We sell 5.5 m fishing boats through our own dealers and pay for repairs under a two-year warranty.
We need a 12 V bow-mount trolling motor that steers by GPS, 3,000 a year, each with a floor stand for display and winter storage.

1. Thrust is 245 N from one 12 V battery behind a 60 A breaker. The motor draws about 600 W.
2. It holds a position or course by itself, or obeys a wireless remote supplied separately. Thrust points anywhere in 360 degrees, and a half turn takes at most 4 s.
3. One action at the unit stops propeller and steering.
4. The base, with its foot control, fits a deck area 700 x 230 mm. Our decks are drilled for six M6 bolts in two rows 164 mm apart, at 0, 105 and 225 mm along each row.
5. The propeller's axis can be set from 300 to 800 mm below the deck.
6. One standing person releases it by foot and lays it on the deck. It locks by itself, up and down, and stays locked at full thrust. The foot control survives a 400 N stamp.
7. Stowed, it is at most 1.7 m long and 330 mm above the deck.
8. The motor weighs at most 16 kg, and 30 kg with its stand.
9. It works in fresh and brackish water, spray and sun. Hitting a stump must not strip the steering. Whatever touches bottom first is replaced with hand tools.
10. The stand holds the motor in its working position, covers at most 600 x 550 mm of floor, and comes apart for shipping.
11. The delivered cost aim is 600 dollars, stand included.
12. The maker builds small marine drives. It has no press shop, and assembles by hand with simple jigs.

The designer's answer:

**Thrust at the end of a long lever**

1. **Size everything for the deepest setting.** The depth slide reaches 922 mm below the deck, beyond the 800 asked. The tilt pivot lies 26 above the deck, so thrust turns the drive upward with 245 x 0.948 = 232 N m. This moment sizes the latch, and the same depth sizes the shaft and steering bearings.

2. **Put the propeller motor under water.** A motor in the head would need a drive shaft and bevel gears, and would carry its core, copper and magnets high above the deck. In the pod it drives the propeller directly and the water cools it. The price is a sealed pod that must not run long in air. Tilting opens the relays, but upright on the stand it does not yet stop by itself: the controller must learn to cut out when the current shows no water.

3. **Use a plain aluminium tube as shaft.** 6061-T6, 31.75 x 3.175, has a section modulus of 1,855 mm3. The lever to the lower liner's edge is 888 mm, so the stress is 245 x 888 / 1,855 = 117 MPa. A 1.65 wall would see 195 MPa. Stainless of the same size adds 1.8 kg, most of the 2.1 kg in hand. At 240 MPa the tube bends under about 500 N at the pod. It has no breakaway, so a stump can bend it. This stays open: the mount needs one that lets go between 245 and 500 N at the pod.

**Laying 1.5 m of drive on a bow**

4. **Tilt about a pin 140 behind the shaft.** The steering housing reaches 154 behind the shaft, so a pivot near its front would swing it into the deck. The stowed shaft lies 26 + 140 = 166 above the deck, which leaves 48 under the 236 propeller. A pivot only 90 behind would let the blades touch.

5. **Latch with sliding hooks.** Two 10 mm pins, 170 ahead of the pivot, share 232 / 0.170 = 1,365 N, or about 680 N each. Hooks in 3.04 mm 316 bars hold them. Sloped hook backs let the pins push the bars aside, so both ends lock without a hand. The pedal draws the bars back 12 mm. Its arms stop on the channel's floor, so a stamp does not load the bars.

6. **Turn the pod's cradles with the tilt.** Two links swing the cradles through 90 degrees, so nobody has to set them.

7. **Make the base an extrusion.** The 6063-T6 channel gives two straight 5 mm walls for pivots, pins and bars. A die-cast base half a metre long would need a large tool. The deck bolts pass through its flanges, under the side covers.

**Steering that survives a stump**

8. **Steer at the deck.** Steering in the head would need a fixed outer tube to carry it. Here a turning tube in the housing carries the shaft in two plastic liners, and a collar with one knob clamps it.

9. **Choose four spur stages.** I allow a side force of 30 N at the propeller, 151 behind the shaft: 4.5 N m. A bought 0.027 N m motor through 397 to 1, at 62%, gives 6.6 N m at 8.8 rpm. A worm drive at 35% would give 3.8 N m, which is too little. The two fast clusters are moulded; the third wheel, final pinion and output wheel, which carry the most torque, are hobbed metal.

10. **Let the round shaft slip.** With no key, the collar is meant to slip in a strike before the gears break. How hard the knob is turned sets the slip torque, which must still be worked out against the moulded gears, and the knob's grip limited to suit. The compass sits in the head, on the shaft, so it still reads the pod's true heading.

11. **Space the steering bearings 155 apart.** At full depth the lower one carries 245 x 1,059 / 155 = 1.7 kN and the upper one 1.4 kN. Both are stainless 40 x 52 x 7 ball bearings behind lip seals.

**600 W in a 95 mm pod**

12. **Make the shell the magnetic yoke.** Steel tube, 95.25 outside with a 6.35 wall behind the magnets, carries both flux and load. An aluminium shell would need a separate steel ring. Ferrite magnets serve the cost aim better than neodymium.

13. **Admit the propeller's limit openly.** At 50 A the motor gives 3.5 N m at 1,250 rpm, or 458 W. The open disc is 0.037 m2, so 245 N takes 445 W even without losses. I expect about 220 N, at 55 A. At the same speed a 280 mm propeller would need (280/236)^5 = 2.4 times the power. So before release the propeller must become larger and also turn slower, on a motor with a longer core and magnets, to reach 245 N at 50 A; more turns in the present slots would lose the gain as heat.

14. **Protect the propeller with a bolted fin.** The skeg reaches 139 below the pod's axis, 21 beyond the blades, and must grow with the propeller. Two screws release it.

**Wires through a tilting, turning, sliding drive**

15. **Split the electronics.** The power board lies in the metal housing, with its power stage on a thermal pad. GPS, compass and inertial sensor sit in the plastic head. A coiled cable follows the slide and the turn. The battery leads lie in a bow on the channel's floor, which gives slack for the tilt. A button in the lid opens the relays for both drives.

**Making, at 3,000 a year**

- Housing halves, pod ends, skeg: die-cast A380, drafted. All but the skeg have seats machined afterwards.
- Covers, lid, head: moulded ASA for sun. Each side cover is fixed at the rear and slotted at the front, because it grows 0.74 mm more than the channel over 370 mm and 30 K.
- Propeller, cradles, treads, collar: moulded PA6-GF30.
- Bars, arms, links, gussets: laser-cut flat, with no bends, since there is no press shop.
- Pod socket: investment-cast steel, welded to the shell. The shell's seats are bored after welding.
- Stand: sawn box tube with welded legs and stubs, joined by sixteen star knobs.
- Bought: steering motor, armature core and the wire wound on it, commutator, magnets, brushes, bearings, seals, glands, fasteners.

**Assembly and service**

1. Bolt the stand together and set the channel on it.
2. Press the lower bearing into its housing, then the output tube into the bearing with an anvil under the inner ring. Fit the lower seal from below.
3. Add gears and motor plate, close the housing, and fit board and lid from above.
4. Add cradles and links, lower the drive into the channel and pin it. Fit pedal, bars, springs, deck bolts and covers.
5. Build the pod from the tail: brushes, armature, shell, nose, through-bolts. Screw and bond the shaft in.
6. Tilt the housing down, because upright the floor is in the way. Pass the shaft through the tube from the front, fit the collar, then the head.
7. Fit propeller, nut and anode last; they come off first in service.

**Check against the brief**

1. Thrust 245 N: expected to be missed, at about 220 N, until propeller and motor change as in point 13; to be tested. 12 V supply: met. Draw: missed, about 660 W at 55 A, a tenth over the 600 but under the breaker's 60 A; the same changes must bring it down to 50 A.
2. Full circle: met. Half turn: 3.4 s at rated speed, met. The coiled cable limits steering to 180 degrees each way, so a change across dead astern goes the long way round and takes up to 7 s. Position holding, with that wait, and remote control: to be tested.
3. One-action stop: provided by the lid button; to be tested.
4. Deck area: met, 630 x 203 of the 700 x 230, with the pedal down and the cradles turned forward. Bolt pattern: met, six holes in rows 164 apart, at 0, 105 and 225.
5. Depth: met, 140 to 922 mm for the 300 to 800 asked.
6. Foot release and locking at both ends: provided; latching at full thrust and the 400 N stamp are to be tested.
7. Stowed size: met, 1,495 mm long of 1,700 and 284 mm high with the 236 propeller; the larger one must still be checked against the deck below and the 330 above.
8. Mass: met, 13.9 kg of 16, and 25.9 kg of 30 with the stand; whether the longer motor, the brake and the breakaway stay within the 2.1 kg in hand must still be checked.
9. Sealing and collar slip: to be tested. So are paint, plastics and anode in brackish water and sun, and the life of brushes, seals and gears over the two-year warranty. Skeg and propeller change with hand tools: met, by two screws for the one, the anode and a nut for the other.
10. Stand: met, 540 x 458 mm of the 600 x 550, over its knobs and clamp screws, and it comes apart. The skeg clears the floor by 36 mm, so the drive cannot be lowered fully on it.
11. Cost: not costed; parts, tooling, labour and freight must be priced against the 600 dollars. Ferrite magnets, the shell as yoke, the extruded base and the bought steering motor serve it.
12. Maker's limits: met; no metal piece made for it needs a press tool, and the gaskets need only steel-rule dies.

One habit remains for the user: while the knob is loose, only the head's neck stops the shaft from dropping, so the shaft must be held. A falling head can crush the hand at the knob, so before release the collar needs a brake that carries shaft, pod and head while the knob is loose. Its kind has still to be worked out: plain friction that carries them on a wet shaft at least doubles the pull needed to raise them, and a brake that grips only downward needs a release that keeps the hand clear. The model does not yet have this brake or the changes in points 3, 13 and 14: it still shows the 236 propeller with its present motor and skeg.

design.py (build123d, millimetres) builds the pieces and their assembly, and ends with product, the parts list, where each made piece names the folder of its shop programs. Its other words: bodies: what moves as one, the first standing still; joins: how the copies of a body hold; joints: a tree, each at 0 in the pose drawn; after: joints that move first; holds_by: the pair that keeps a setting, or hand, or load; stops: copies that meet at the end of a range; loops: pins that close a linkage; couples: gears, screws, belts and cables; springs: their two ends; cables: drawn only; order: each copy with the way it comes from, and how far; show: about six seconds of the product at work; along: threaded on before the wire is fixed; yearly: how many are made in a year; spec: the ratings, loads, sizes and flows of such a product; drives: what moves each axis; tools: tool points with their payload. Part 1 of 4:

FILE: design.py
"""GPS bow-mount trolling motor, 12 V, 245 N, deployed on its display stand."""
import math
from bisect import bisect
from functools import cache
from itertools import accumulate

from build123d import *


SIDES = (-1, 1)
CUT = Mode.SUBTRACT
PRESS, BEARING_PRESS = 0.03, 0.015  # a hole that a bought part is pressed into is this much under size

# Heights above the floor. Base and steering unit are drawn from the deck, pod and head from their own middles; x = 0 is the shaft.
DECK_Z, POD_Z, HEAD_Z = 845, 175, 1496
GASKET_T, GASKET, FOAM_T, FOAM = 1, 0.8, 3, 2  # rubber and closed-cell foam: as cut, and squeezed

# Shaft
SHAFT_D, SHAFT_WALL = 31.75, 3.175
SHAFT_L, SHAFT_FOOT = 1215, 69
SHAFT_PITCH, SHAFT_THREAD = 1.411, 37  # 1 1/4-18 UNEF
SHAFT_LEADS, CORE_LEAD_D, LEAD_SEAL_L = (-6.5, 3.8), 4.6, 10  # where the two 8 mm2 motor leads run, and their seal

# Base channel
CHANNEL_X, CHANNEL_HALF, FLOOR = (-354, 132), 97, 4
WALL_IN, WALL_OUT, WALL_TOP, EAR_TOP, EAR_R, TAIL_TOP, TAIL_END = 58, 63, 58, 72, 12, 40, -320
FLOOR_END, FLANGE_END, FLANGE_R, WINDOW_R = -40, 57, 12, 5
DECK_HOLES_X, DECK_HOLES_Y = (-320, -200, -95), 82  # for M6 deck bolts
INLET_AT, INLET_SIZE, INLET_POLES, LEAD_CLAMP_X, LEAD_CLAMP_Y, LEAD_D = (-329, 0), (48, 36, 16), 8, -284, 17, 6
LEAD_BOW = (-228, 52)  # the battery leads' slack for the tilt lies on the floor, bowed out to here

# Tilt, latch and cradle linkage, with greased pivots
PIVOT, PIVOT_D, PIVOT_END = (-140, 26), 10, 67
LATCH_X, LATCH_Z, LATCH_D, LATCH_L = (30, -222), 41, 10, 20  # where the pins lie: deployed, stowed
STOW_PIN = (PIVOT[0] + LATCH_Z - PIVOT[1], PIVOT[1] + PIVOT[0] - LATCH_X[1])
NOTCHES = ((LATCH_X[0] - 9, LATCH_X[0] + 7), (LATCH_X[1] - 7, LATCH_X[1] + 12))
BAR_T, BAR_Y, BAR_TRAVEL, GUIDE_Z, GUIDE_D, GUIDE_BACK = 3.04, WALL_OUT + 0.5, 12, 22, 7, 8
HOOKS, HOOK_PLAY, OVERTRAVEL = ((2.5, 61, 75), (4, 66, 62)), 0.5, 0.8  # deployed, stowed: the tip's reach past the pin's middle, the ramp's slope and its top
PEDAL_PIVOT, PEDAL_PIN, PEDAL_ROD, PEDAL_ROD_D = (-334, 16), (-328, 50), (-336, 26), 6.35  # the rod lies under the stowed cable
PEDAL_ARM_Y, PEDAL_SWING = 54.7, 20
TREAD_AT, TREAD_SLOPE, TREAD_SIZE = (-401, 56), 17, (46, 44)
SPRING_Y, SPRING_ANCHOR = 72.1, (-261, PEDAL_PIN[1])
CRADLE_PIVOT, CRADLE_Y, CRANK = (120, 60), (34.6, 50.6), 14
STOW_DEPTH, CRADLE_BED, CRADLE_HOLLOW, LIP_SLOPE = 470, 62, 48, 30  # the stowed shaft is drawn in so far, until the pod lies against the cradles' lips
HOUSING_CRANK = (PIVOT[0] + CRANK, PIVOT[1] + CRANK)
CRADLE_CRANK = (CRADLE_PIVOT[0] + CRANK, CRADLE_PIVOT[1] - CRANK)
LINK_Y, SPACER = CRADLE_Y[1] + 0.5, (6.2, 10, 25)

# Side covers: (x, height of the crest above the deck, depth from the inner edge, fullness)
COVER_WALL, COVER_FOOT, COVER_Y = 3, FLOOR + 0.2, WALL_IN
COVER_ROWS = [(-360, 92, 43.5, 5), (-305, 93, 43.5, 5), (-280, 90, 43.5, 5), (-235, 77, 43.5, 5), (-184, 68, 43.5, 5), (-120, 67, 43.5, 5), (-20, 67, 43.5, 5), (18, 74, 43.5, 4.4),
              (44, 81, 43.5, 3.8), (69, 83, 43, 3.5), (94, 78, 41, 3.3), (111, 65, 38.5, 3.2), (125, 44, 35, 3.1), (143, 25, 32, 3), (165, 16, 29, 3)]
COVER_PANEL, COVER_PANEL_Z, COVER_STEP = (-311, -22), 22, (33, 57, 9)
COVER_PEGS, COVER_LUG, LUG_HOLE = ((-285, 28), (85, 45)), (14, 2.5), 3.2  # a peg in the wall, and over it a lug screwed to the wall's top
LUG_SLOT, PEG_SLOT_D, PEG_SLOT_Y, PEG_HOLE = 6.4, 22, WALL_OUT + 4, GUIDE_D + 0.1  # the rear peg fixes the cover; the front lug has a slot, the front peg a keyseat through the wall
COVER_RIBS = (-260, -170, -120, -55, 0, 60)

# Steering housing
HOUSING_REAR, HOUSING_NOSE, HOUSING_HALF, HOUSING_WALL = -154, 73, 50, 3
HOUSING_PLAN = [(HOUSING_REAR, -HOUSING_HALF, 6), (40, -HOUSING_HALF, 42), (HOUSING_NOSE, -19, 24), (HOUSING_NOSE, 19, 24), (40, HOUSING_HALF, 42), (HOUSING_REAR, HOUSING_HALF, 6)]
HOUSING_FLOOR, SPLIT, STEP_X, STEP_Z, EAR_IN, PAD_Y = 6, 58, -113, 48, 42.5, 56.7
UPPER_Z, BOX_FRONT, BOX_TOP, LID_TOP = SPLIT + GASKET, -39, 130, 140
BOX_PLAN = [(HOUSING_REAR, -HOUSING_HALF, 6), (BOX_FRONT, -HOUSING_HALF, 10), (BOX_FRONT, HOUSING_HALF, 10), (HOUSING_REAR, HOUSING_HALF, 6)]
DOME_ROWS = [(-60, 49, 126, 4.5), (-30, 49, 126, 4.5), (-5, 49, 125, 4.5), (24, 47.5, 120, 4.2), (71.5, 39, 109, 3.6)]  # x, half width, top, fullness
BOSS_D, BOSS_TOP, BOSS_FOOT = 65, 151, -31
BEARING, SEAL = (40, 52, 7), (40, 50, 5)  # 6808 bearing and lip seal: bore, outside, width
BEARING_Z = (-21, 134)
TUBE_JOURNALS, BEARING_FLOAT = (BEARING[0] + 0.01, BEARING[0] - 0.02), 0.5  # 40 k6 and g6: the lower bearing is pressed on and locates the tube, the upper one slides on and floats
SEAL_Z = (BEARING_Z[0] - SEAL[2] - 1, BEARING_Z[1] + BEARING[2] + SEAL[2] + 1)
LEAD_IN_D, LEAD_IN_TOP = SEAL[1] + 1.2, BOSS_FOOT + 1.8  # the lower boss is open, for an anvil under the inner ring, and its seal goes in last, from below
HOUSING_SCREWS = [(-147.5, -37.5), (-147.5, 37.5), (-36, -38.5), (-36, 38.5), (61, 0)]
DOWELS, DOWEL = HOUSING_SCREWS[2:4], (4.5, 6, 10)  # hollow, round two of the screws
GREASE_PLUG, GREASE_Y, BLISTER = (10, 83), 50.6, (-55, -16, 95)
LEAD_GLANDS = [(-123, -20), (-123, 20)]
BOARD_SCREWS, LID_SCREWS = [(x, s * y) for x, y in ((-113, 37), (-53, 28)) for s in SIDES], [(x, s * 42) for x in (-139, -53) for s in SIDES]
COIL_GLAND_X, GLAND_D, GLAND_FLATS, RELIEF_L, RELIEF_LEAN = -137.5, 20, 24, 64, 6
GLAND_HOLE = GLAND_D + 0.3
LID_PANEL, PANEL_Z = (-118, -48, 33), LID_TOP - 0.5  # the sunk panel of the battery gauge: rear, front, half width
BUTTON_X, BUZZER_AT = -76, (-68, 19)
GAUGE = [(-60, y) for y in (-14, -7, 0, 7, 14)]  # battery gauge
BOARD_X, BOARD_HALF, BOARD_WAIST, BOARD_Z, BOARD_T = (-131, -48), 40, (-61, 32.5), 115, 1.6
BAY_X, THERMAL_PAD = -147, (-109, -74, 11, 39)  # the bay for the leads behind the board; the pad under its power stage

# Steering gears, from the output back to the motor: module, wheel's teeth, pinion's teeth, direction to the next axle
STAGES = [(1.25, 68, 14, 180), (1.0, 52, 14, 140), (0.8, 56, 14, 245), (0.6, 66, 12, 290)]
SHIFT = 0.3
WHEEL_Z, END_PLAY = [(17.5, 29.5), (30.5, 38), (39, 44.5), (45.5, 50.5)], 0.2
AXLE_D, AXLE_L = (6, 5, 5), (50, 35, 35)
PLATE_Z, PLATE_T, PLATE_POSTS = 55, 1.9, [(-101, -38), (-101, 38), (-62, -39)]
MOTOR_D, MOTOR_L, MOTOR_SHAFT, MOTOR_BOSS, MOTOR_HOLES = 35.8, 50, 3.175, 13, 25
AXLES = list(accumulate(STAGES, lambda p, s: (p[0] + s[0] * (s[1] + s[2]) / 2 * math.cos(math.radians(s[3])), p[1] + s[0] * (s[1] + s[2]) / 2 * math.sin(math.radians(s[3]))), initial=(0, 0)))
STEER_RATIO = math.prod(wheel / pinion for _, wheel, pinion, _ in STAGES)
HOME_R, HOME_ANGLE, HOME_MAGNET, HOME_SENSOR, HOME_GAP = 34, 140, (5, 3), (8, 40), 1.5  # a Hall switch over a magnet in the output wheel marks straight ahead
ENCODER_MAGNET, ENCODER_Z = (12, 1.5), 111.4  # on the motor's rear shaft, under a Hall sensor of the main board

# Output tube and depth collar
TUBE_D, TUBE_BORE, TUBE_Z = 40, 34.925, (BOSS_FOOT - 3, 282)
TUBE_SEAT_D, TUBE_BODY_D, LINER, DOG = 42, 43.5, (32, 36, 20), (10, 6)
COIL_D, COIL_R, COIL_TURNS, COIL_ENDS = 12, 21, 8.25, ((-88, 276), (-57, 418))
COLLAR_Z, COLLAR_D, COLLAR_LUG, COLLAR_SEAT, COLLAR_TURN = (268, 317), 46, (-31, 295), (39.8, 39.5), 70
LIP_GROOVE, LIP_W = (38.2, 270, 274), 8  # the groove in the tube (diameter, from, to) that the collar's two lips snap into

# Head: (x, half width, bottom, top) about the seam
HEAD_WALL = 3
HEAD_ROWS = [(-170, 38, -29, 8), (-112, 51, -39, 12), (-78, 60, -46, 16), (-35, 65, -48, 21), (20, 65, -47, 23), (70, 59, -43, 23), (148, 48, -36, 21)]
CROWN_ROWS = [(-128, 33, 17), (-70, 42, 22), (-27, 54, 29.5), (12, 61, 33), (60, 45, 32), (106, 39, 29)]  # where it is widest, its crease dips down the flank
FINGER_GRIPS, GRIP_R = [(62, -40.5), (85, -37.5), (107, -34.5), (127, -29.5)], 15
NECK_D, NECK_Z, CROSS_BOLT_Z, CROSS_HOLE = 41, -82, -65, 5.2
SHAFT_TOP = POD_Z + SHAFT_FOOT + SHAFT_L - HEAD_Z
HEAD_SCREWS, WELL_Z = [(-99, -32), (-99, 32), (110, -27), (110, 27)], -7
HEAD_GLAND = (-48, -50)
NAV_X, NAV_HALF, NAV_Z, NAV_SCREWS = (28, 84), 25, -22, [(x, y) for x in (32.5, 79.5) for y in (-20.5, 20.5)]

# Pod
POD_D, POD_BORE, SHELL_X, NOSE_X, TAIL_X = 95.25, 82.55, (-81, 67), 132, -120
SPIGOT_D, SPIGOT_L, GROOVE_D, GROOVE_W = 87, 9, 83.9, 2.5
BRUSH_ROOM_D, BRUSH_ROOM_X = SPIGOT_D - 0.8, -54  # the shell is bored out round the brush carrier, and keeps its full wall behind the magnets
BOLT_Y, BOLT_L, BOLT_BOSS, WIRE_HOLE = 37, 210, (78, 92), (-38, 15)
MAGNET_X, MAGNET_BORE, MAGNET_ARC, MAGNET_D = (-28, 56), 67.5, 130, POD_BORE - 0.1
SPACER_WALL, BOLT_WAY, BOLT_FLUTE = 2, 5.3, 6
CORE_X, CORE_D, SLOTS, WINDING, COMMUTATOR_X, COMMUTATOR_D = (-24, 52), 66, 12, (56, 17), (-73, -47), 30
AXLE_BODY_D, COMMUTATOR_BORE, JOURNAL_D, AXLE_X, AXLE_BODY_X = 14, 13, 10, (-167, 83), (-76.4, 74)
BUSH_X, SEAL_X, POD_SEAL = -88, (-119, -112), (10, 22, 7)
BRUSH, BRUSH_PLATE_X, BRUSH_SCREWS = (11, 12, 13), SHELL_X[0] + SPIGOT_L, [(25.5, 23.5), (-25.5, -23.5)]
SOCKET_D, SOCKET_STEP, SOCKET_TOP, CAP_TOP, HUMP = 41, 83, 103, 106, (-55, 64)
SKEG = [(-84, -14, -46), (-86, -62, -139)]  # root and tip: rear, front, height
SKEG_SCREWS, TAB_X, TAB_Z, TAB_Y = [(-69, -55), (-33, -55)], (-76, -26), -61, 0.4
SKEG_T, TAB_T = 11, 4.76
PROP_D, PROP_PITCH, PROP_PHASE, HUB_D, HUB_X, HUB_MID = 236, 120, -55, 92, (-169, -121.5), -151
BLADE_ROWS = [(28, 54, 4.4), (45, 57, 4.2), (62, 62, 3.8), (79, 62, 3.4), (96, 53, 2.8), (108, 38, 2.3), (114.5, 23, 2), (PROP_D / 2, 8, 1.7)]  # radius, width, thickness
BLADE_RAKE, PROP_BOSS_X, DRIVE_PIN_X = 16, (-146, -127), -129.5

# Display stand
BOX, BOX_WALL, STUB, STUB_L = 38.1, 1.5, 34.925, 45
RAIL_X, RAIL_Y, TIES_X, TIE_BOLT_Y = (-226, 274), 181, (-197, 241), 140
LEG_PATH = [(236, BOX), (236, 184), (-102, 639), (-118, 830)]
GUSSET = [(118, 2, 2), (258, 2, 2), (258, 135, 3), (218, 135, 3), (118, 36, 3)]
GUSSET_BOLTS = [(137, BOX / 2), (196, BOX / 2), (236, 62), (236, 113)]
TRANSOM_H, TRANSOM_T, TRANSOM_BOLTS, BOARD_FRONT = 88, 4.76, (17, 67), -84
BRACKET_X, BRACKET_T, BRACKET_HALF, JAW_X, JAW_Z, CLAMP_SCREW = (-220, -63), 11, 95, (-186, -170), -100, (55, -80)


# ---- Sketches and features that many pieces share


def side_plane(y):
    """For a side view: x along the boat, the sketch's y upward, extruding toward -y."""
    return Plane((0, y, 0), x_dir=(1, 0, 0), z_dir=(0, -1, 0))


def polar(r, angle, about=(0, 0)):
    return about[0] + r * math.cos(math.radians(angle)), about[1] + r * math.sin(math.radians(angle))


def outline(corners, inset=0.0):
    """A closed wire through corners (x, y, radius), given anticlockwise, moved inward by inset."""
    points, arcs = [Vector(*c[:2]) for c in corners], []
    for k, p in enumerate(points):
        u, v = (p - points[k - 1]).normalized(), (points[(k + 1) % len(points)] - p).normalized()
        half = math.atan2(u.cross(v).Z, u.dot(v)) / 2
        inward, way = Vector(-u.Y - v.Y, u.X + v.X).normalized(), math.copysign(1, half)
        r = max(corners[k][2] - way * inset, 0.5) if len(corners[k]) > 2 and corners[k][2] else 0
        p, reach = p + inward * (inset / math.cos(half)), r * math.tan(abs(half))
        arcs.append((p - u * reach, p + inward * (way * r * (1 / math.cos(half) - 1)), p + v * reach))
    edges = []
    for (a, middle, b), after in zip(arcs, arcs[1:] + arcs[:1]):
        edges += [Edge.make_three_point_arc(a, middle, b)] * ((b - a).length > 1e-6) if a != b else []
        edges += [Edge.make_line(b, after[0])] if (after[0] - b).length > 1e-6 else []
    return Wire(edges)


def oblong(x0, x1, y0, y1, r=0):
    return [(x0, y0, r), (x1, y0, r), (x1, y1, r), (x0, y1, r)]


def prism(corners, z0, z1, draft=0.0, inset=0.0, at=Plane.XY):
    """The outline from z0 to z1, narrowing by draft degrees on the way."""
    first = at.offset(z0) * outline(corners, inset)
    if not draft:
        return Solid.extrude(Face(first), at.z_dir * (z1 - z0))
    return Solid.make_loft([first, at.offset(z1) * outline(corners, inset + abs(z1 - z0) * math.tan(math.radians(draft)))], ruled=True)


def peg(d, a, b, draft=0.0):
    """A round boss or hole from a, where it is d across, to b, narrowing by draft degrees on the way."""
    way = Vector(b) - Vector(a)
    if not draft:
        return Solid.make_cylinder(d / 2, way.length, Plane(a, z_dir=way))
    return Solid.make_cone(d / 2, d / 2 - way.length * math.tan(math.radians(draft)), way.length, Plane(a, z_dir=way))


def upright(d, at, z0, z1, draft=0.0):
    return peg(d, (*at, z0), (*at, z1), draft)


def across(d, at, y0, y1, draft=0.0):
    return peg(d, (at[0], y0, at[1]), (at[0], y1, at[1]), draft)


def along(d, x0, x1, at=(0, 0), draft=0.0):
    return peg(d, (x0, *at), (x1, *at), draft)


def rib(a, b, thick, z0, z1, draft=0.5, at=Plane.XY):
    """A rib from a to b in plan, thick at its free edge z0 and growing toward its root z1."""
    way = Vector(*b) - Vector(*a)
    return prism(oblong(0, way.length, -thick / 2, thick / 2), z0, z1, -draft, at=Plane(at.from_local_coords((*a, 0)), x_dir=at.x_dir * way.X + at.y_dir * way.Y, z_dir=at.z_dir))


def lathed(profile, axis=Axis.Z):
    """A profile of (diameter, place along the axis) revolved about X or Z."""
    points = [(d / 2, 0, s) if axis == Axis.Z else (s, 0, d / 2) for d, s in profile]
    return Solid.revolve(Face(Wire.make_polygon(points)), 360, axis)


def blend(d, z0, z1, out):
    """A hollow fillet round an upright boss, which leaves it at z0 and stands out so far at z1."""
    r, way = d / 2, math.copysign(1, z1 - z0)
    curve = Edge.make_tangent_arc((r, 0, z0), (0.03, 0, way), (r + out, 0, z1))
    return Solid.revolve(Face(Wire([curve, *Wire.make_polygon([(r + out, 0, z1), (r - 2, 0, z1), (r - 2, 0, z0), (r, 0, z0)], close=False).edges()])), 360, Axis.Z)


def teeth(module, count, shift):
    """Involute teeth of 20 degrees, the first on +x, with a tenth of the module as backlash."""
    pitch = module * count / 2
    base, tip, root = pitch * math.cos(math.radians(20)), pitch + module * (1 + shift), pitch - module * (1.25 - shift)
    roll = lambda r: math.sqrt(max(r * r / base**2 - 1, 0))
    half = lambda r: math.degrees((math.pi / 2 + 2 * shift * math.tan(math.radians(20)) - 0.1) / count + roll(pitch) - math.atan(roll(pitch)) - roll(r) + math.atan(roll(r)))
    low, edges = max(base, root), []
    for k in range(count):
        flank = lambda way, turn=k: [polar(r, 360 * turn / count + way * half(r)) for r in (low, (low + tip) / 2, tip)]
        rising, falling = flank(-1), flank(1)[::-1]
        gap = [polar(root, 360 * k / count + half(low)), polar(root, 360 * (k + 1) / count - half(low))]
        edges += [Edge.make_three_point_arc(*rising), Edge.make_line(rising[2], falling[0]), Edge.make_three_point_arc(*falling)]
        floor = [falling[2], *(gap if low > root else []), flank(-1, k + 1)[0]]
        edges += [Edge.make_line(a, b) for a, b in zip(floor, floor[1:])]
    return Face(Wire(edges))


# ---- Sculpted bodies


def section(x, y0, y1, z0, z1, n, mid, slope, side):
    """The outline across X at x: y0 to y1 wide at height mid, z0 to z1 high. n: 2 an ellipse, 3 full, 6 nearly square, above and below. Both halves lean in from mid by slope, the draft."""
    y, half, edges = (y0 + y1) / 2, (y1 - y0) / 2, []
    for high, power in zip((z1 - mid, z0 - mid), n):
        lean = min(slope * abs(high), 0.6 * half)
        turns = [k * math.pi / 400 for k in range(401)]
        rise = [abs(math.sin(t)) ** (2 / power) if 0 < k < 400 else 0 for k, t in enumerate(turns)]
        fine = [Vector(x, y + (half - lean * r) * math.copysign(abs(math.cos(t)) ** (2 / power), math.cos(t)), mid + high * r) for t, r in zip(turns, rise)]
        run = [0, *accumulate((b - a).length for a, b in zip(fine, fine[1:]))]
        spots = [(bisect(run, s := run[-1] * k / 16) - 1, s) for k in range(1, 16)]
        points = [fine[0], *(fine[i] + (fine[i + 1] - fine[i]) * ((s - run[i]) / (run[i + 1] - run[i])) for i, s in spots), fine[-1]]
        ways = [Vector(0, -lean, way * high).normalized() * (run[-1] / 16) for way in (1, -1)]
        edges.append(Edge.make_spline(points, ways, parameters=list(range(17)), scale=False))
    return Wire([edges[side < 0], Edge.make_line((x, y0, mid), (x, y1, mid))])


def rounded(s, depth, full):
    """Rows that close the end s over depth; full: 2 a dome, 3 a blunt end, negative a parabola that runs on into a slope."""
    x, y0, y1, z0, z1, n, mid = s
    back = lambda f: 1 - (1 - f**full) ** (1 / full) if full > 0 else f**-full
    return [(x + depth * (0.1 * f + 0.9 * back(f)), y0 * f, y1 * f, mid + (z0 - mid) * f, mid + (z1 - mid) * f, n, mid) for f in (0.12, 0.2, 0.3, 0.4, 0.5, 0.6, 0.7, 0.8, 0.87, 0.93, 0.97, 0.99, 1)]


def even(rows):
    """Rows at even steps, on curves that pass through the given ones and never overshoot them."""
    flat = [(*r[:5], *(r[5] if isinstance(r[5], tuple) else (r[5], r[5])), r[6]) for r in rows]
    steps = [math.hypot(b[0] - a[0], max(abs(v - u) for u, v in zip(a[1:5], b[1:5]))) for a, b in zip(flat, flat[1:])]
    rates = [[(v - u) / h for u, v in zip(a, b)] for a, b, h in zip(flat, flat[1:], steps)]
    slopes = [rates[0], *([2 * p * q / (p + q) if p * q > 0 else 0 for p, q in zip(a, b)] for a, b in zip(rates, rates[1:])), rates[-1]]
    out, count = [], min(max(round(sum(steps) / 11), 20), 56)
    for i in range(count):
        s, k = i * sum(steps) / (count - 1), 0
        while k < len(steps) - 1 and s > steps[k]:
            s, k = s - steps[k], k + 1
        t, h = s / steps[k], steps[k]
        r = [(1 + 2 * t) * (1 - t) ** 2 * a + t * (1 - t) ** 2 * h * p + t * t * (3 - 2 * t) * b + t * t * (t - 1) * h * q for a, b, p, q in zip(flat[k], flat[k + 1], slopes[k], slopes[k + 1])]
        out.append((*r[:5], (r[5], r[6]), r[7]))
    return out


def laid(rows, wall, start, end):
    if wall:
        slope = lambda k, i: (rows[min(k + 1, len(rows) - 1)][i] - rows[max(k - 1, 0)][i]) / (rows[min(k + 1, len(rows) - 1)][0] - rows[max(k - 1, 0)][0])
        rows = [(r[0], *(r[i] + wall * math.hypot(1, slope(k, i)) * (1 if i % 2 else -1) for i in range(1, 5)), *r[5:]) for k, r in enumerate(rows)]
    for way, how in ((1, start), (-1, end)):
        first, rest = (rows[0], rows[1:]) if way > 0 else (rows[-1], rows[-2::-1])
        first = (first[0] + way * (wall if how else -bool(wall)), *first[1:])
        rows = ((rounded(first, way * max(how[0] - wall, 1), how[1]) if how else [first]) + rest)[::way]
    return even(rows)


def body(rows, side, wall=0.0, start=None, end=None, draft=1.5, at=Plane.XY):
    """The half above (side 1) or below (-1) mid of a smooth solid along X through rows (x, y0, y1, z0, z1, n, mid).
    start, end: (depth, fullness) rounds that end. With wall: the room inside, which reaches 1 past mid."""
    rows = [(*r[:6], r[6] - side * bool(wall)) for r in laid(rows, wall, start, end)]
    near = [(rows[max(k - 1, 0)], rows[min(k + 1, len(rows) - 1)]) for k in range(len(rows))]
    steep = [min(math.hypot(1, max(abs(b[1] - a[1]), abs(b[2] - a[2])) / (b[0] - a[0])), 4) for a, b in near]
    return Solid.make_loft([at * section(*r, math.tan(math.radians(draft)) * s, side) for r, s in zip(rows, steep)])


@cache
def cover_body(wall=0.0):
    """The right side cover, mirrored about the deck."""
    return body([(x, -high, high, -deep, deep, n, 0) for x, high, deep, n in COVER_ROWS], 1, wall, (36, 3), (10, 3), at=side_plane(-COVER_Y))


@cache
def dome_body(wall=0.0):
    """The steering housing's rounded front."""
    return body([(x, -half, half, UPPER_Z - 20, top, n, UPPER_Z + 1) for x, half, top, n in DOME_ROWS], 1, wall, None, (23, -2.4), draft=1)


@cache
def head_body(side, wall=0.0):
    return body([(x, -half, half, low, top, (2.3, 2.7), 0) for x, half, low, top in HEAD_ROWS], side, wall, (24, -1.7), (36, 3))


@cache
def crown_body(wall=0.0):
    """The raised middle of the head's cover."""
    return body([(x, -half, half, -20, top, 2.7, 2) for x, half, top in CROWN_ROWS], 1, wall, (32, -2), (26, -2.6))


@cache
def hump_body(wall=0.0):
    """The fairing over the motor leads, behind the pod's socket."""
    rear, top = HUMP
    return body([(x, -half, half, 20, z, 2.4, 38) for x, half, z in ((rear, 18, top - 0.5), (-18, 19, top), (0, 19, top))], 1, wall, (27, 2), None)


def blade_middle(r, y):
    """Where the middle of the upright blade lies along x: on the pitch's helix, raked back toward the tip."""
    return HUB_MID + math.atan2(y, r) * PROP_PITCH / (2 * math.pi) - BLADE_RAKE * ((r - BLADE_ROWS[0][0]) / (PROP_D / 2 - BLADE_ROWS[0][0])) ** 2


def blade_wave(r, flat_at=None):
    """A ring of radius r that runs through the middle of each blade, and back between them; or that lies flat."""
    span, points = min(math.degrees(math.asin(36 / r)), 42), []
    for turn in range(0, 360, 4):
        off = (turn + 60) % 120 - 60
        z, y = polar(r, min(abs(off), span))
        points.append((flat_at or blade_middle(min(z, PROP_D / 2 + 6), math.copysign(y * min((60 - abs(off)) / (60 - span), 1), off)), *polar(r, turn)[::-1]))
    return Wire([Edge.make_spline(points, periodic=True, parameters=list(range(len(points) + 1)))])


def blade_section(r, width, thick):
    """A lens with blunt edges; the flatter face is the pressure side."""
    edge = 0.55
    front, back = ([Vector(blade_middle(r, y) + way * (edge + (share * thick - edge) * (y == 0)), y, r) for y in (-way * width / 2, 0, way * width / 2)] for way, share in ((1, 0.6), (-1, 0.4)))
    return Wire([Edge.make_spline(front), Edge.make_line(front[2], back[0]), Edge.make_spline(back), Edge.make_line(back[2], front[0])])


def nose_body(wall=0.0):
    """The pod's ogive nose."""
    r, x0, x1 = POD_D / 2 - wall, SHELL_X[1], NOSE_X - wall
    curve = Edge.make_spline([(x0, 0, r), (x0 + 0.4 * (x1 - x0), 0, 0.89 * r), (x0 + 0.72 * (x1 - x0), 0, 0.63 * r), (x0 + 0.92 * (x1 - x0), 0, 0.32 * r), (x1, 0, 0)], [(1, 0, -0.03), (0, 0, -1)])
    return Solid.revolve(Face(Wire([curve, Edge.make_line((x1, 0, 0), (x0, 0, 0)), Edge.make_line((x0, 0, 0), (x0, 0, r))])), 360, Axis.X)


def nose_room(mouth):
    """The room inside the nose, from the spigot's end, where it is mouth across."""
    x0, x1 = SHELL_X[1] - SPIGOT_L, NOSE_X - 3.4
    start = (SHELL_X[1] + 16, 0, mouth / 2 - 0.8)
    curve = Edge.make_spline([start, (99, 0, 35.6), (112, 0, 27.4), (123.5, 0, 14), (x1, 0, 0)], [(1, 0, -0.05), (0, 0, -1)])
    return Solid.revolve(Face(Wire([curve, *Wire.make_polygon([(x1, 0, 0), (x0, 0, 0), (x0, 0, mouth / 2), start], close=False).edges()])), 360, Axis.X)


def skeg_body():
    """A lens section, swept back from the root to the tip."""
    lens = lambda rear, front, z, thick: Wire([Edge.make_three_point_arc((rear, 0.8, z), ((rear + front) / 2, thick / 2, z), (front, 0.8, z)), Edge.make_line((front, 0.8, z), (front, -0.8, z)),
                                               Edge.make_three_point_arc((front, -0.8, z), ((rear + front) / 2, -thick / 2, z), (rear, -0.8, z)), Edge.make_line((rear, -0.8, z), (rear, 0.8, z))])
    return Solid.make_loft([lens(*SKEG[0], SKEG_T), lens(*SKEG[1], 3)], ruled=True)


POD_SEAT = (CRADLE_PIVOT[0] + CRADLE_PIVOT[1] - PIVOT[1] + PIVOT[0], PIVOT[0] + PIVOT[1] + DECK_Z - POD_Z - STOW_DEPTH - CRADLE_PIVOT[0] + CRADLE_PIVOT[1])  # the stowed pod's axis, as the upright cradle has it
LIP_ROOT = (CRADLE_BED, POD_SEAT[1] - (POD_D / 2 + 0.05 - (CRADLE_BED - POD_SEAT[0]) * math.cos(math.radians(LIP_SLOPE))) / math.sin(math.radians(LIP_SLOPE)))
CRADLE_OUTLINE = [(*LIP_ROOT, CRADLE_HOLLOW), (*polar(21, 270 - LIP_SLOPE, LIP_ROOT), 2), (100, -3, 6), (99, -59, 5), (111, -59, 5), (118, 12, 20), (127, 32, 6), (149, 41, 7), (134, 66, 10), (117, 76, 8), (138, 128, 7), (122, 141, 7), (84, 83, 20), (CRADLE_BED, 62, 12)]


# ---- Base

CHANNEL_SECTION = [(-CHANNEL_HALF, 0), (CHANNEL_HALF, 0), (CHANNEL_HALF, FLOOR), (WALL_OUT, FLOOR), (WALL_OUT, EAR_TOP), (WALL_IN, EAR_TOP), (WALL_IN, FLOOR),
                   (-WALL_IN, FLOOR), (-WALL_IN, EAR_TOP), (-WALL_OUT, EAR_TOP), (-WALL_OUT, FLOOR), (-CHANNEL_HALF, FLOOR)]
DECK_HOLES = [(x, s * DECK_HOLES_Y) for x in DECK_HOLES_X for s in SIDES]
LEAD_CLAMP_SCREWS = [(LEAD_CLAMP_X, INLET_AT[1] + s * LEAD_CLAMP_Y) for s in SIDES]
INLET_SCREWS = [(INLET_AT[0] + dx, INLET_AT[1]) for dx in (3, 17)]
COVER_SCREWS = [(x, s * (WALL_IN + WALL_OUT) / 2) for s in SIDES for x, _ in COVER_PEGS]
GUIDES = [(x - GUIDE_BACK, GUIDE_Z) for x in LATCH_X]
WALL_HOLES = [(PIVOT, PIVOT_D, "ream"), (CRADLE_PIVOT, 6.2, None), (SPRING_ANCHOR, 4, "tap"),
              *[(at, 5, "tap") for at in GUIDES], (PEDAL_PIVOT, GUIDE_D + 0.1, None), (COVER_PEGS[0], PEG_HOLE, None)]
PEG_SLOTS = [(COVER_PEGS[1][0], s * PEG_SLOT_Y) for s in SIDES]
PEG_SLOT_Z = [COVER_PEGS[1][1] + s * PEG_HOLE / 2 for s in SIDES]


def make_base_channel():
    rear, front = CHANNEL_X
    walls = side_plane(WALL_OUT + 1)
    with BuildPart() as part:
        with BuildSketch(Plane.YZ.offset(rear)):
            Polygon(*CHANNEL_SECTION, align=None)
        extrude(amount=front - rear)
        with BuildSketch(walls):  # the walls' top edge: low at the pedal, two latch notches, an ear for the cradle
            with Locations((rear, TAIL_TOP)):
                Rectangle(TAIL_END - rear, EAR_TOP, align=Align.MIN)
            with Locations((rear, WALL_TOP)):
                Rectangle(front - rear, EAR_TOP, align=Align.MIN)
            for x0, x1 in NOTCHES:
                with Locations((x0, LATCH_Z - LATCH_D / 2)):
                    Rectangle(x1 - x0, EAR_TOP, align=Align.MIN)
            with Locations(CRADLE_PIVOT):
                Circle(EAR_R, mode=CUT)
            with Locations((CRADLE_PIVOT[0], CRADLE_PIVOT[1] - EAR_R / 2)):
                Rectangle(2 * EAR_R, EAR_R, mode=CUT)
        extrude(amount=2 * WALL_OUT + 2, mode=CUT)
        fillet(part.edges().filter_by(Axis.Z).group_by(Axis.X)[0].filter_by(lambda e: abs(e.center().Y) > WALL_OUT + 1), FLANGE_R)
        add(prism(oblong(FLOOR_END, front + 10, -WALL_IN, WALL_IN, WINDOW_R), -1, FLOOR), mode=CUT)
        add([prism(oblong(FLANGE_END, front + 10, *sorted((s * WALL_OUT, s * (CHANNEL_HALF + 10))), WINDOW_R), -1, FLOOR) for s in SIDES], mode=CUT)
        add([upright(6.6, at, 0, FLOOR) for at in DECK_HOLES] + [upright(3, at, 0, FLOOR) for at in LEAD_CLAMP_SCREWS + INLET_SCREWS], mode=CUT)
        add([across(d, at, -WALL_OUT, WALL_OUT) for at, d, _ in WALL_HOLES] + [upright(3, at, WALL_TOP, WALL_TOP - 10) for at in COVER_SCREWS], mode=CUT)
        add([upright(PEG_SLOT_D, at, *PEG_SLOT_Z) for at in PEG_SLOTS], mode=CUT)
    return part.part


COVER_NOTCHES = [(LATCH_X[0] - 34, LATCH_X[0] + 6, 50, 11.5), (LATCH_X[1] - 4, LATCH_X[1] + 26, 55, 11.5), (CRADLE_PIVOT[0] - 17, CHANNEL_X[1] + 2, 20, 10),
                 *[(x - 4.5, x + 4.5, 70, 7) for x, _ in COVER_PEGS]]  # for the latch pins, the front hook, the cradle's ear and the screwdriver
COVER_DEEP = max(row[2] for row in COVER_ROWS)


def cover_openings():
    """The notches in the inner edge, and the open underside with its step where the deck flange ends."""
    at, (x0, x1, high) = side_plane(-COVER_Y), COVER_STEP
    under = [(-400, -100), (200, -100), (200, COVER_FOOT), (x1, COVER_FOOT), (x1, high), (x0, high), (x0, COVER_FOOT), (-400, COVER_FOOT)]
    return [prism(under, -2, COVER_DEEP + 2, -0.6, at=at), *(prism(oblong(x0, x1, low, 110, 2), -1, reach, 3, at=at) for x0, x1, low, reach in COVER_NOTCHES)]


def lug_holes(top):
    """Round at the rear, a slot at the front."""
    rear, (x, y) = COVER_SCREWS[:2]
    slot = oblong(x - LUG_SLOT / 2, x + LUG_SLOT / 2, y - LUG_HOLE / 2, y + LUG_HOLE / 2, LUG_HOLE / 2)
    return [upright(LUG_HOLE, rear, WALL_TOP - 1, top), prism(slot, WALL_TOP - 1, top)]


@cache
def make_right_cover():
    at, deep, wall, (wide, thick) = side_plane(-COVER_Y), COVER_DEEP, WALL_OUT - COVER_Y, COVER_LUG
    on = lambda p, out: at.from_local_coords((*p, out))
    with BuildPart() as part:
        add(cover_body())
        add(cover_body(COVER_WALL), mode=CUT)
        cross = lambda p, out: [rib(polar(6, a, p), polar(-6, a, p), 1.6, out, deep, at=at) for a in (0, 90)]
        inside = [rib((x, 0), (x, 100), 1.4, 24, deep, at=at) for x in COVER_RIBS] + [arm for p in COVER_PEGS for arm in cross(p, wall)]
        lugs = [oblong(x - wide / 2, x + wide / 2, WALL_TOP, WALL_TOP + thick) for x, _ in COVER_PEGS]
        inside += [prism(lug, wall + 1, deep, -0.5, at=at) for lug in lugs]
        add([piece & cover_body(COVER_WALL / 2) for piece in inside] + [prism(lug, 0, wall + 1, at=at) for lug in lugs])  # the lugs' seats are flat
        add([peg(GUIDE_D - 0.1, on(p, wall), on(p, 1.5), 3) & arm for p in COVER_PEGS for arm in cross(p, wall - 10)])
        add(prism(oblong(*COVER_PANEL, COVER_PANEL_Z, 100, 2), deep - 1, deep + 1, at=at), mode=CUT)  # recess for the label
        add([*cover_openings(), *lug_holes(WALL_TOP + thick + 1)], mode=CUT)
    return part.part


def make_left_cover():
    with BuildPart() as part:
        add(make_right_cover().mirror(Plane.XZ))
    return part.part


def hook(x, reach, slope, top):
    """The latch bar's upper edge round the pin at x, from front to rear: a land, the throat, the ramp, the back. The ramp runs up past where the pin's arc meets it."""
    throat, over = x - LATCH_D / 2 - OVERTRAVEL, LATCH_Z + LATCH_D / 2 + HOOK_PLAY
    tip = (x + reach, over + 1.4)
    crest = polar((top - tip[1]) / math.sin(math.radians(slope)), 180 - slope, tip)
    return [(x + 16, 16.5, 3), (x + 16, 34, 3), (throat, 34, 2), (throat, over, 2), (tip[0], over, 0.6), (*tip, 1), (*crest, 2), (x - 22, WALL_TOP, 4), (x - 22, 16.5, 3)]


BAR_OUTLINE = [(-314, 6.5, 4), (LATCH_X[0] + 16, 6.5, 3), *hook(LATCH_X[0], *HOOKS[0])[1:], *hook(LATCH_X[1], *HOOKS[1]), (-301, 16.5, 3), (-301, 42, 4), (-318, 59, 6), (-336, 59, 6), (-336, 41, 6), (-314, 41, 3)]
BAR_SLOTS = [((x - OVERTRAVEL, z), (x + BAR_TRAVEL + OVERTRAVEL, z), GUIDE_D + 0.3) for x, z in GUIDES] + [((PEDAL_PIN[0], PEDAL_PIN[1] - 1), (PEDAL_PIN[0], PEDAL_PIN[1] + 1), GUIDE_D + 0.3)]


def flat_piece(corners, thick, holes=(), slots=()):
    """A piece cut from sheet: holes are (centre, d), slots (from, to, width)."""
    with BuildPart() as part:
        with BuildSketch():
            add(Face(outline(corners)))
            for at, d in holes:
                with Locations(at):
                    Circle(d / 2, mode=CUT)
            for a, b, width in slots:
                SlotCenterPoint(((a[0] + b[0]) / 2, (a[1] + b[1]) / 2), b, width, mode=CUT)
        extrude(amount=thick)
    return part.part


def make_latch_bar():
    return flat_piece(BAR_OUTLINE, BAR_T, slots=BAR_SLOTS)


def on_tread(u, v):
    """A point of the side view, u along the tread and v square to it."""
    return polar(v, TREAD_SLOPE + 90, polar(u, TREAD_SLOPE, TREAD_AT))


def on_heel(back):
    """The point of the pedal's arm that comes down on the channel's floor, so far behind the pivot."""
    drop = PEDAL_PIVOT[1] - FLOOR
    return polar(math.hypot(back, drop), 180 + math.degrees(math.atan2(drop, back)) - PEDAL_SWING, PEDAL_PIVOT)


TREAD_BOLT, TREAD_SKIRT = (2, -12), 7
PEDAL_STOPS = [(*on_heel(22), 2), (*on_heel(13), 2), (-342, 8, 3), (-329, 6.5, 3), (-325, FLOOR, 2), (-317, FLOOR, 2)]  # heel and toe: the floor takes the foot's force, not the latch bars
PEDAL_OUTLINE = [*PEDAL_STOPS, (-320, 58, 7), (-368, 55, 10), (*on_tread(26, -7.6), 4), (*on_tread(17, -7.6), 3.2), (*on_tread(17, -3), 1), (*on_tread(-12, -3), 1), (*on_tread(-12, -19), 3), (*on_tread(3, -28), 10)]
PEDAL_HOLES = [(PEDAL_PIVOT, 5), (PEDAL_PIN, 5), (PEDAL_ROD, PEDAL_ROD_D + 0.1), (on_tread(*TREAD_BOLT), 4.3)]


def make_pedal_arm():
    return flat_piece(PEDAL_OUTLINE, BAR_T, PEDAL_HOLES)


def pedal_tread_moulding():
    long, wide = TREAD_SIZE
    plan = oblong(-long / 2, long / 2, -wide / 2, wide / 2, 9)
    with BuildPart() as part:
        add(prism(plan, -TREAD_SKIRT, 0, 5))
        fillet(part.faces().sort_by(Axis.Z)[-1].edges(), 3)
        add(prism(plan, -TREAD_SKIRT, -3, 5, inset=2.8), mode=CUT)
        add([rib((x, -14), (x, 14), 2, 1.2, 0, 10) for x in range(-14, 15, 7)])  # grip ribs
        add([rib((-13, s * 3.05), (15, s * 3.05), 2.6, -17, -3) for s in SIDES])  # cheeks for the arm
    return part.part


def make_pedal_tread():
    with BuildPart() as part:
        add(pedal_tread_moulding())
        add(across(4.2, TREAD_BOLT, -5, 5), mode=CUT)
    return part.part


def clip_pin(d, end, groove, grooves_at, width):
    """A chamfered pin about its middle, with a groove toward each end."""
    half = [(d, grooves_at), (groove, grooves_at), (groove, grooves_at + width), (d, grooves_at + width), (d, end - 0.5), (d - 1, end), (0, end)]
    return [(dia, -z) for dia, z in half[::-1]] + half


PIVOT_PROFILE = clip_pin(PIVOT_D - 0.05, PIVOT_END, 8, WALL_OUT + 0.2, 1.1)
PEDAL_HALF = PEDAL_ARM_Y + BAR_T
PEDAL_ROD_END = PEDAL_HALF - 0.7


def turned_piece(profile, axis=Axis.Z):
    with BuildPart() as part:
        with BuildSketch(Plane.XZ):
            Polygon(*[(d / 2, s) if axis == Axis.Z else (s, d / 2) for d, s in profile], align=None)
        revolve(axis=axis)
    return part.part


def make_pivot_pin():
    return turned_piece(PIVOT_PROFILE)


def make_pedal_rod():
    with BuildPart() as part:
        Cylinder(PEDAL_ROD_D / 2, 2 * PEDAL_ROD_END)
    return part.part


SPRING_X = (PEDAL_PIN[0] + GUIDE_D / 2, SPRING_ANCHOR[0] - 2.5)
LATCH_SPRING = dict(wire=1.25, outer=10.5, active_coils=22, free_length=44.5, fitted_length=SPRING_X[1] - SPRING_X[0])


def coil_spring(wire, outer, fitted_length, **_):
    return sleeve(outer - 2 * wire, outer, fitted_length)


def make_latch_spring():
    return coil_spring(**LATCH_SPRING)


LINK_OUTLINE = [(-132.5, 33.5, 6), (-119, 33.5, 3), (-116, 36.6, 3), (-101, 36.6, 8), (-82, 6.5, 15), (88, 6.5, 15), (143.5, 42, 6), (137.5, 55, 6), (78, 30.5, 15), (-59, 30.5, 15), (-97, 48, 15), (-132.5, 46.5, 6)]
LINK_HOLES = [(at, GUIDE_D + 0.2) for at in (HOUSING_CRANK, CRADLE_CRANK)]


def make_cradle_link():
    return flat_piece(LINK_OUTLINE, BAR_T, LINK_HOLES)


CRADLE_HUB_Y, CRANK_BOSS = (33.2, WALL_IN - 0.3), 12
CRADLE_RIBS = [((64, 30), (118, 30)), ((64, 58), (113, 58)), ((100, 0), (100, 95)), ((101, 0), (114, 0)), (CRADLE_PIVOT, CRADLE_CRANK)]


@cache
def make_right_cradle():
    inner, outer = (-y for y in CRADLE_Y)
    at, wide = side_plane(inner), inner - outer
    with BuildPart() as part:
        add(prism(CRADLE_OUTLINE, 0, wide, 1, at=at))
        add(prism(CRADLE_OUTLINE, 0, wide - 3, 1, inset=2.8, at=at), mode=CUT)
        add([rib(a, b, 1.8, 1, wide - 3, at=at) for a, b in CRADLE_RIBS])
        add([across(16.6, CRADLE_PIVOT, -CRADLE_HUB_Y[0], outer, -0.5), across(16.9, CRADLE_PIVOT, outer, -CRADLE_HUB_Y[1], 1), across(CRANK_BOSS, CRADLE_CRANK, inner, outer + 1, -0.6)])
        add([across(10.2, CRADLE_PIVOT, -CRADLE_HUB_Y[1], -CRADLE_HUB_Y[0], -0.5), across(6, CRADLE_CRANK, outer, inner, 0.5)], mode=CUT)
    return part.part


def make_left_cradle():
    with BuildPart() as part:
        add(make_right_cradle().mirror(Plane.XZ))
    return part.part


def lead_ways():
    return [prism(oblong(-9, 9, s * INLET_POLES - 3.6, s * INLET_POLES + 3.6), 0, LEAD_D - 0.6, 3) for s in SIDES]


def make_lead_clamp():
    """A bridge that pinches the battery leads on the channel's floor."""
    plan = oblong(-6, 6, -LEAD_CLAMP_Y - 5, LEAD_CLAMP_Y + 5, 4)
    with BuildPart() as part:
        add(prism(plan, 0, 9, 2))
        add(prism(oblong(-3.6, 3.6, 4 - LEAD_CLAMP_Y, LEAD_CLAMP_Y - 4, 1), 0, 6.6, 2), mode=CUT)
        add(lead_ways(), mode=CUT)
        add([upright(3.4, (0, s * LEAD_CLAMP_Y), 0, 9, -1) for s in SIDES], mode=CUT)
    return part.part


# ---- Steering unit

DRAFT = 1
CORE = 0.6  # a bore is cast or moulded this much under size
TUB_TOP = HOUSING_FLOOR + HOUSING_WALL
AXLE_SEAT = [PLATE_Z + PLATE_T + (2.6 if k == 0 else 0) - long for k, long in enumerate(AXLE_L)]
AXLE_POST = [WHEEL_Z[0][0] - 0.7, WHEEL_Z[2][0] - 8 - END_PLAY, WHEEL_Z[2][0] - 0.7]
WELL_TOP, SCREW_WEBS = SPLIT - 7, [*((x, math.copysign(47, y)) for x, y in HOUSING_SCREWS[2:4]), (HOUSING_NOSE - 3, 0)]
LOWER_BORES = [(BEARING[1] - BEARING_PRESS, BEARING_Z[0], BEARING_Z[0] + BEARING[2] + 0.5), (SEAL[1], BOSS_FOOT, BEARING_Z[0])]
UPPER_BORES = [(BEARING[1] - BEARING_PRESS, BEARING_Z[1] + BEARING[2], BEARING_Z[1] - 0.5), (SEAL[1], SEAL_Z[1], BEARING_Z[1] + BEARING[2])]


def cast_bores(bores, mouth):
    """The cored steps for bearing and seal, from the mouth inside the housing outward."""
    return [upright(BEARING[1] + 3, (0, 0), bores[0][2], mouth, -1.5), *(upright(d - CORE - 0.3, (0, 0), a, b, -1.2) for d, a, b in bores)]


def seal_lead_in():
    """The cone at the lower boss's mouth, up to the cored seat."""
    return lathed([(0, BOSS_FOOT), (LEAD_IN_D, BOSS_FOOT), (SEAL[1] - CORE - 0.3, LEAD_IN_TOP), (0, LEAD_IN_TOP)])

@cache
def lower_housing_casting():
    behind = oblong(HOUSING_REAR - 20, STEP_X, -EAR_IN, EAR_IN, 3)
    with BuildPart() as part:
        add(prism(HOUSING_PLAN, SPLIT, HOUSING_FLOOR, DRAFT))
        fillet(part.faces().sort_by(Axis.Z)[0].edges(), 3)
        add(prism(behind, STEP_Z, 0, -DRAFT), mode=CUT)  # between the pivot's ears
        with BuildSketch(side_plane(HOUSING_HALF)):  # the ears are round, to swing over the channel's floor
            add(Face(outline([(HOUSING_REAR - 1, 0), (STEP_X, 0), (STEP_X, HOUSING_FLOOR), (HOUSING_REAR + 1.5, PIVOT[1] - 15.5, 14), (HOUSING_REAR - 1, STEP_Z)])))
        extrude(amount=2 * HOUSING_HALF, mode=CUT)
        add(upright(BOSS_D, (0, 0), HOUSING_FLOOR, BOSS_FOOT, DRAFT))
        room = prism(HOUSING_PLAN, SPLIT, TUB_TOP, DRAFT, HOUSING_WALL + 0.3)
        add(room - prism(oblong(HOUSING_REAR - 20, STEP_X + HOUSING_WALL, -60, 60), STEP_Z + 4.5, 0, -DRAFT), mode=CUT)
        add([upright(13, at, SPLIT, TUB_TOP, -DRAFT) for at in HOUSING_SCREWS[2:]] + [upright(11, at, SPLIT, STEP_Z + 1, -DRAFT) for at in HOUSING_SCREWS[:2]])
        add([rib(at, wall, 8, SPLIT - 1, TUB_TOP, DRAFT) for at, wall in zip(HOUSING_SCREWS[2:], SCREW_WEBS)])
        add([prism([(LATCH_X[0] + dx, s * y) for dx, y in ((-10, 43.8), (10, 41.2), (10, 44.5), (-10, 47.5))][::s], LATCH_Z + 10, TUB_TOP, -DRAFT) for s in SIDES])  # pads behind the latch pins
        add([upright(7.5, at, PLATE_Z, TUB_TOP, -DRAFT) for at in PLATE_POSTS])
        add([upright(d + 5, at, top, TUB_TOP, -1.5) for d, at, top in zip(AXLE_D, AXLES[1:], AXLE_POST)])
        add([rib(at, (at[0], math.copysign(HOUSING_HALF - 2.5, at[1])), 2, PLATE_Z - 4, TUB_TOP) for at in PLATE_POSTS])
        add([rib(polar(29, a), polar(47, a), 2, TUB_TOP + 5, TUB_TOP, 2) for a in (45, 90, 135, 225, 270, 315)])
        for s in SIDES:
            add([across(d, at, s * y, s * 45, -2) for d, at, y in ((17, (LATCH_X[0], LATCH_Z), PAD_Y), (18.4, PIVOT, PAD_Y), (11, HOUSING_CRANK, CRADLE_Y[1]))])
            add([across(LATCH_D - CORE, (LATCH_X[0], LATCH_Z), s * PAD_Y, s * 47, 1.5), across(12 - CORE, PIVOT, s * PAD_Y, s * 45, 1.5)], mode=CUT)
        add([*cast_bores([LOWER_BORES[0], (SEAL[1], LEAD_IN_TOP, BEARING_Z[0])], TUB_TOP), seal_lead_in()], mode=CUT)
        add([upright(8, at, WELL_TOP, HOUSING_FLOOR, -DRAFT) for at in HOUSING_SCREWS[2:]] + [upright(8, at, WELL_TOP, STEP_Z, -2) for at in HOUSING_SCREWS[:2]], mode=CUT)
        add([upright(4.5, at, WELL_TOP, SPLIT, -2) for at in HOUSING_SCREWS], mode=CUT)
        add([upright(6, at, seat - 5, HOUSING_FLOOR, -3) for at, seat in zip(AXLES[2:4], AXLE_SEAT[1:])], mode=CUT)
        add([upright(d - 1.2, at, top, seat, 1.5) for d, at, top, seat in zip(AXLE_D, AXLES[1:], AXLE_POST, AXLE_SEAT)], mode=CUT)
    return part.part


LATCH_PIN_Y, DOWEL_Z = PAD_Y + 11.3 - LATCH_L, SPLIT - 3.9


def make_lower_housing():
    with BuildPart() as part:
        add(lower_housing_casting())
        add([upright(d, (0, 0), a, b) for d, a, b in LOWER_BORES], mode=CUT)
        add([upright(d - PRESS, at, top, seat - 0.6) for d, at, top, seat in zip(AXLE_D, AXLES[1:], AXLE_POST, AXLE_SEAT)], mode=CUT)
        add([upright(DOWEL[1] - PRESS, at, SPLIT, DOWEL_Z - 0.6) for at in DOWELS], mode=CUT)
        add([upright(4, at, PLATE_Z, PLATE_Z - 11) for at in PLATE_POSTS] + [upright(12, at, STEP_Z, SPLIT) for at in LEAD_GLANDS], mode=CUT)
        add([across(12 - PRESS, PIVOT, -PAD_Y, PAD_Y), across(5, HOUSING_CRANK, -PAD_Y, -EAR_IN + 1), across(5, HOUSING_CRANK, PAD_Y, EAR_IN - 1)], mode=CUT)
        add([across(LATCH_D - PRESS, (LATCH_X[0], LATCH_Z), s * PAD_Y, s * (LATCH_PIN_Y - 0.2)) for s in SIDES], mode=CUT)
    return part.part


def mirrored(half):
    """An outline from the corners of its right half, given from rear to front."""
    return [*half, *((x, -y, r) for x, y, r in half[::-1])]


HATCH_HALF, HATCH_WAIST = BOARD_HALF + 0.7, BOARD_WAIST[1] + 0.7
HATCH = mirrored([(x, -y, 2.5) for x, y in ((BAY_X, HATCH_WAIST), (BOARD_X[0] - 1, HATCH_WAIST), (BOARD_X[0] - 1, HATCH_HALF), (BOARD_WAIST[0] + 1, HATCH_HALF), (BOARD_WAIST[0] + 1, HATCH_WAIST), (BOARD_X[1] + 1, HATCH_WAIST))])
LEDGE_Z, SHELF_Z, BOARD_TOP = BOARD_Z - 7, BOARD_Z - GASKET, BOARD_Z + BOARD_T


def hatch():
    """The opening under the lid, down to the ledges and the shelf: the main board lifts out through it."""
    return prism(HATCH, SHELF_Z, BOX_TOP, -2)


@cache
def upper_housing_casting():
    under = BOX_TOP - HOUSING_WALL
    with BuildPart() as part:
        add(prism(HOUSING_PLAN, UPPER_Z, UPPER_Z + 5, DRAFT))
        add([prism(BOX_PLAN, UPPER_Z, BOX_TOP, DRAFT), dome_body(), upright(BOSS_D, (0, 0), 105, BOSS_TOP, DRAFT)])
        fillet(part.faces().sort_by(Axis.Z)[-1].edges(), 2)
        for s in SIDES:
            flank = side_plane(s * 45)
            add([across(18.5, STOW_PIN, s * PAD_Y, s * 47, -2), across(15, GREASE_PLUG, s * GREASE_Y, s * 45, -3)])
            add(prism(oblong(BLISTER[0] - 5, BLISTER[1] + 5, BLISTER[2] - 5, BLISTER[2] + 5, 4.9), -s * 5.6, 0, -20, 1, at=flank))
        add([prism(BOX_PLAN, UPPER_Z, under, DRAFT, HOUSING_WALL + 0.3), dome_body(HOUSING_WALL + 0.3)], mode=CUT)
        add([upright(7.5, at, UPPER_Z, under + 1, -0.8) for at in HOUSING_SCREWS[:2]] + [upright(7.5, HOUSING_SCREWS[4], UPPER_Z, under, -DRAFT) & (dome_body(HOUSING_WALL / 2) + prism(HOUSING_PLAN, UPPER_Z, UPPER_Z + 4))])
        add([(upright(8.6, at, UPPER_Z, under, -0.6) + rib(at, wall, 3, UPPER_Z, under, 0.6)) & (dome_body(HOUSING_WALL / 2) + prism(HOUSING_PLAN, UPPER_Z, UPPER_Z + 4)) for at, wall in zip(HOUSING_SCREWS[2:4], SCREW_WEBS)])
        add([rib((STOW_PIN[0] - 7, s * 45), (BOARD_SCREWS[0][0], s * 45), 4, STOW_PIN[1] - 8, under + 1, DRAFT) for s in SIDES])  # pads behind the latch pins
        add([rib((x - 2, math.copysign(abs(y) - 3.2, y)), (x - 2, math.copysign(HOUSING_HALF, y)), 4, UPPER_Z + 1, under + 1, DRAFT) & prism(BOX_PLAN, UPPER_Z, BOX_TOP, DRAFT, 1.5) for x, y in HOUSING_SCREWS[:2]])
        ledges = [*BOARD_SCREWS, *((x, math.copysign(38, y)) for x, y in LID_SCREWS[:2])]  # for the board's screws and the lid's blind holes
        add([prism(oblong(x - 3.3, x + 3.3, *sorted((y - math.copysign(3.3, y), math.copysign(48, y))), 2), LEDGE_Z, under + 1, -DRAFT) for x, y in ledges])
        add([rib(at, (LID_SCREWS[0][0], at[1]), 4, LEDGE_Z + 1, under + 1, DRAFT) for at in HOUSING_SCREWS[:2]])
        add(prism(oblong(BOARD_SCREWS[1][0], THERMAL_PAD[1] + 1, THERMAL_PAD[2] - 1, 48, 2), SHELF_Z - HOUSING_WALL, under + 1, -DRAFT))  # the shelf that takes the power stage's heat
        add([hatch(), *cast_bores(UPPER_BORES, 100), upright(TUBE_D + 3, (0, 0), BOSS_TOP, SEAL_Z[1], -2)], mode=CUT)
        add([upright(6, at, SHELF_Z, BOARD_Z, 5) for at in BOARD_SCREWS])
        add([across(LATCH_D - CORE, STOW_PIN, s * PAD_Y, s * 48.5, 2) for s in SIDES], mode=CUT)
    return part.part


def make_upper_housing():
    with BuildPart() as part:
        add(upper_housing_casting())
        add([upright(d, (0, 0), a, b) for d, a, b in UPPER_BORES], mode=CUT)
        add([upright(4, at, UPPER_Z, UPPER_Z + 15) for at in HOUSING_SCREWS] + [upright(DOWEL[1] + 0.03, at, UPPER_Z, DOWEL_Z + DOWEL[2] + 0.9) for at in DOWELS], mode=CUT)
        add([upright(3, at, BOX_TOP, BOX_TOP - 8) for at in LID_SCREWS] + [upright(3, at, LEDGE_Z, BOARD_Z) for at in BOARD_SCREWS], mode=CUT)
        add([across(LATCH_D - PRESS, STOW_PIN, s * PAD_Y, s * (LATCH_PIN_Y - 0.2)) for s in SIDES] + [across(6, GREASE_PLUG, s * GREASE_Y, s * 40) for s in SIDES], mode=CUT)
    return part.part


def gasket(outer, inner, eyes, hole, thick):
    """A flat rubber frame with an eye round each screw."""
    with BuildPart() as part:
        with BuildSketch():
            add(Face(outer))
            add(Face(inner), mode=CUT)
            for at, d in eyes:
                add(Pos(*at) * Face(Wire.make_circle(d / 2)) & Face(outer))
            with Locations([at for at, _ in eyes]):
                Circle(hole / 2, mode=CUT)
        extrude(amount=thick)
    return part.part


def make_housing_gasket():
    return gasket(outline(HOUSING_PLAN), outline(HOUSING_PLAN, 4.5), [(at, 17) for at in HOUSING_SCREWS], DOWEL[1], GASKET_T)


LID_INSET = (BOX_TOP - UPPER_Z) * math.tan(math.radians(DRAFT))
LID_Z, LID_WALL = BOX_TOP + FOAM, 2.5


def make_lid_gasket():
    return gasket(outline(BOX_PLAN, LID_INSET), outline(HATCH, -1), [(at, 11) for at in LID_SCREWS], 6.3, FOAM_T)


def make_lid():
    with BuildPart() as part:
        add(prism(BOX_PLAN, LID_Z, LID_TOP, 2, LID_INSET))
        fillet(part.faces().sort_by(Axis.Z)[-1].edges(), 2.5)
        add(prism(BOX_PLAN, LID_Z, LID_TOP - LID_WALL, 2, LID_INSET + LID_WALL), mode=CUT)
        add([upright(10, at, LID_Z, LID_TOP - 1, -1) for at in LID_SCREWS] + [upright(6, at, BOX_TOP, LID_Z, -2) for at in LID_SCREWS])  # the feet set the gasket's squeeze
        add([upright(6.2, at, LID_Z + LID_WALL, LID_TOP, -2) for at in LID_SCREWS] + [upright(3.4, at, BOX_TOP, LID_Z + LID_WALL, -1) for at in LID_SCREWS], mode=CUT)
        add(prism(oblong(*LID_PANEL[:2], -LID_PANEL[2], LID_PANEL[2], 4), PANEL_Z, LID_TOP, -10), mode=CUT)
        add([upright(d, at, LID_TOP, LID_Z) for d, at in ((GLAND_HOLE, (COIL_GLAND_X, 0)), (8.3, (BUTTON_X, 0)), (3, BUZZER_AT), *((3.1, at) for at in GAUGE))], mode=CUT)
    return part.part


MOTOR_AT, HOME_AT = AXLES[4], polar(HOME_R, HOME_ANGLE)
MOTOR_SCREWS = [polar(MOTOR_HOLES / 2, a, MOTOR_AT) for a in (40, 220)]
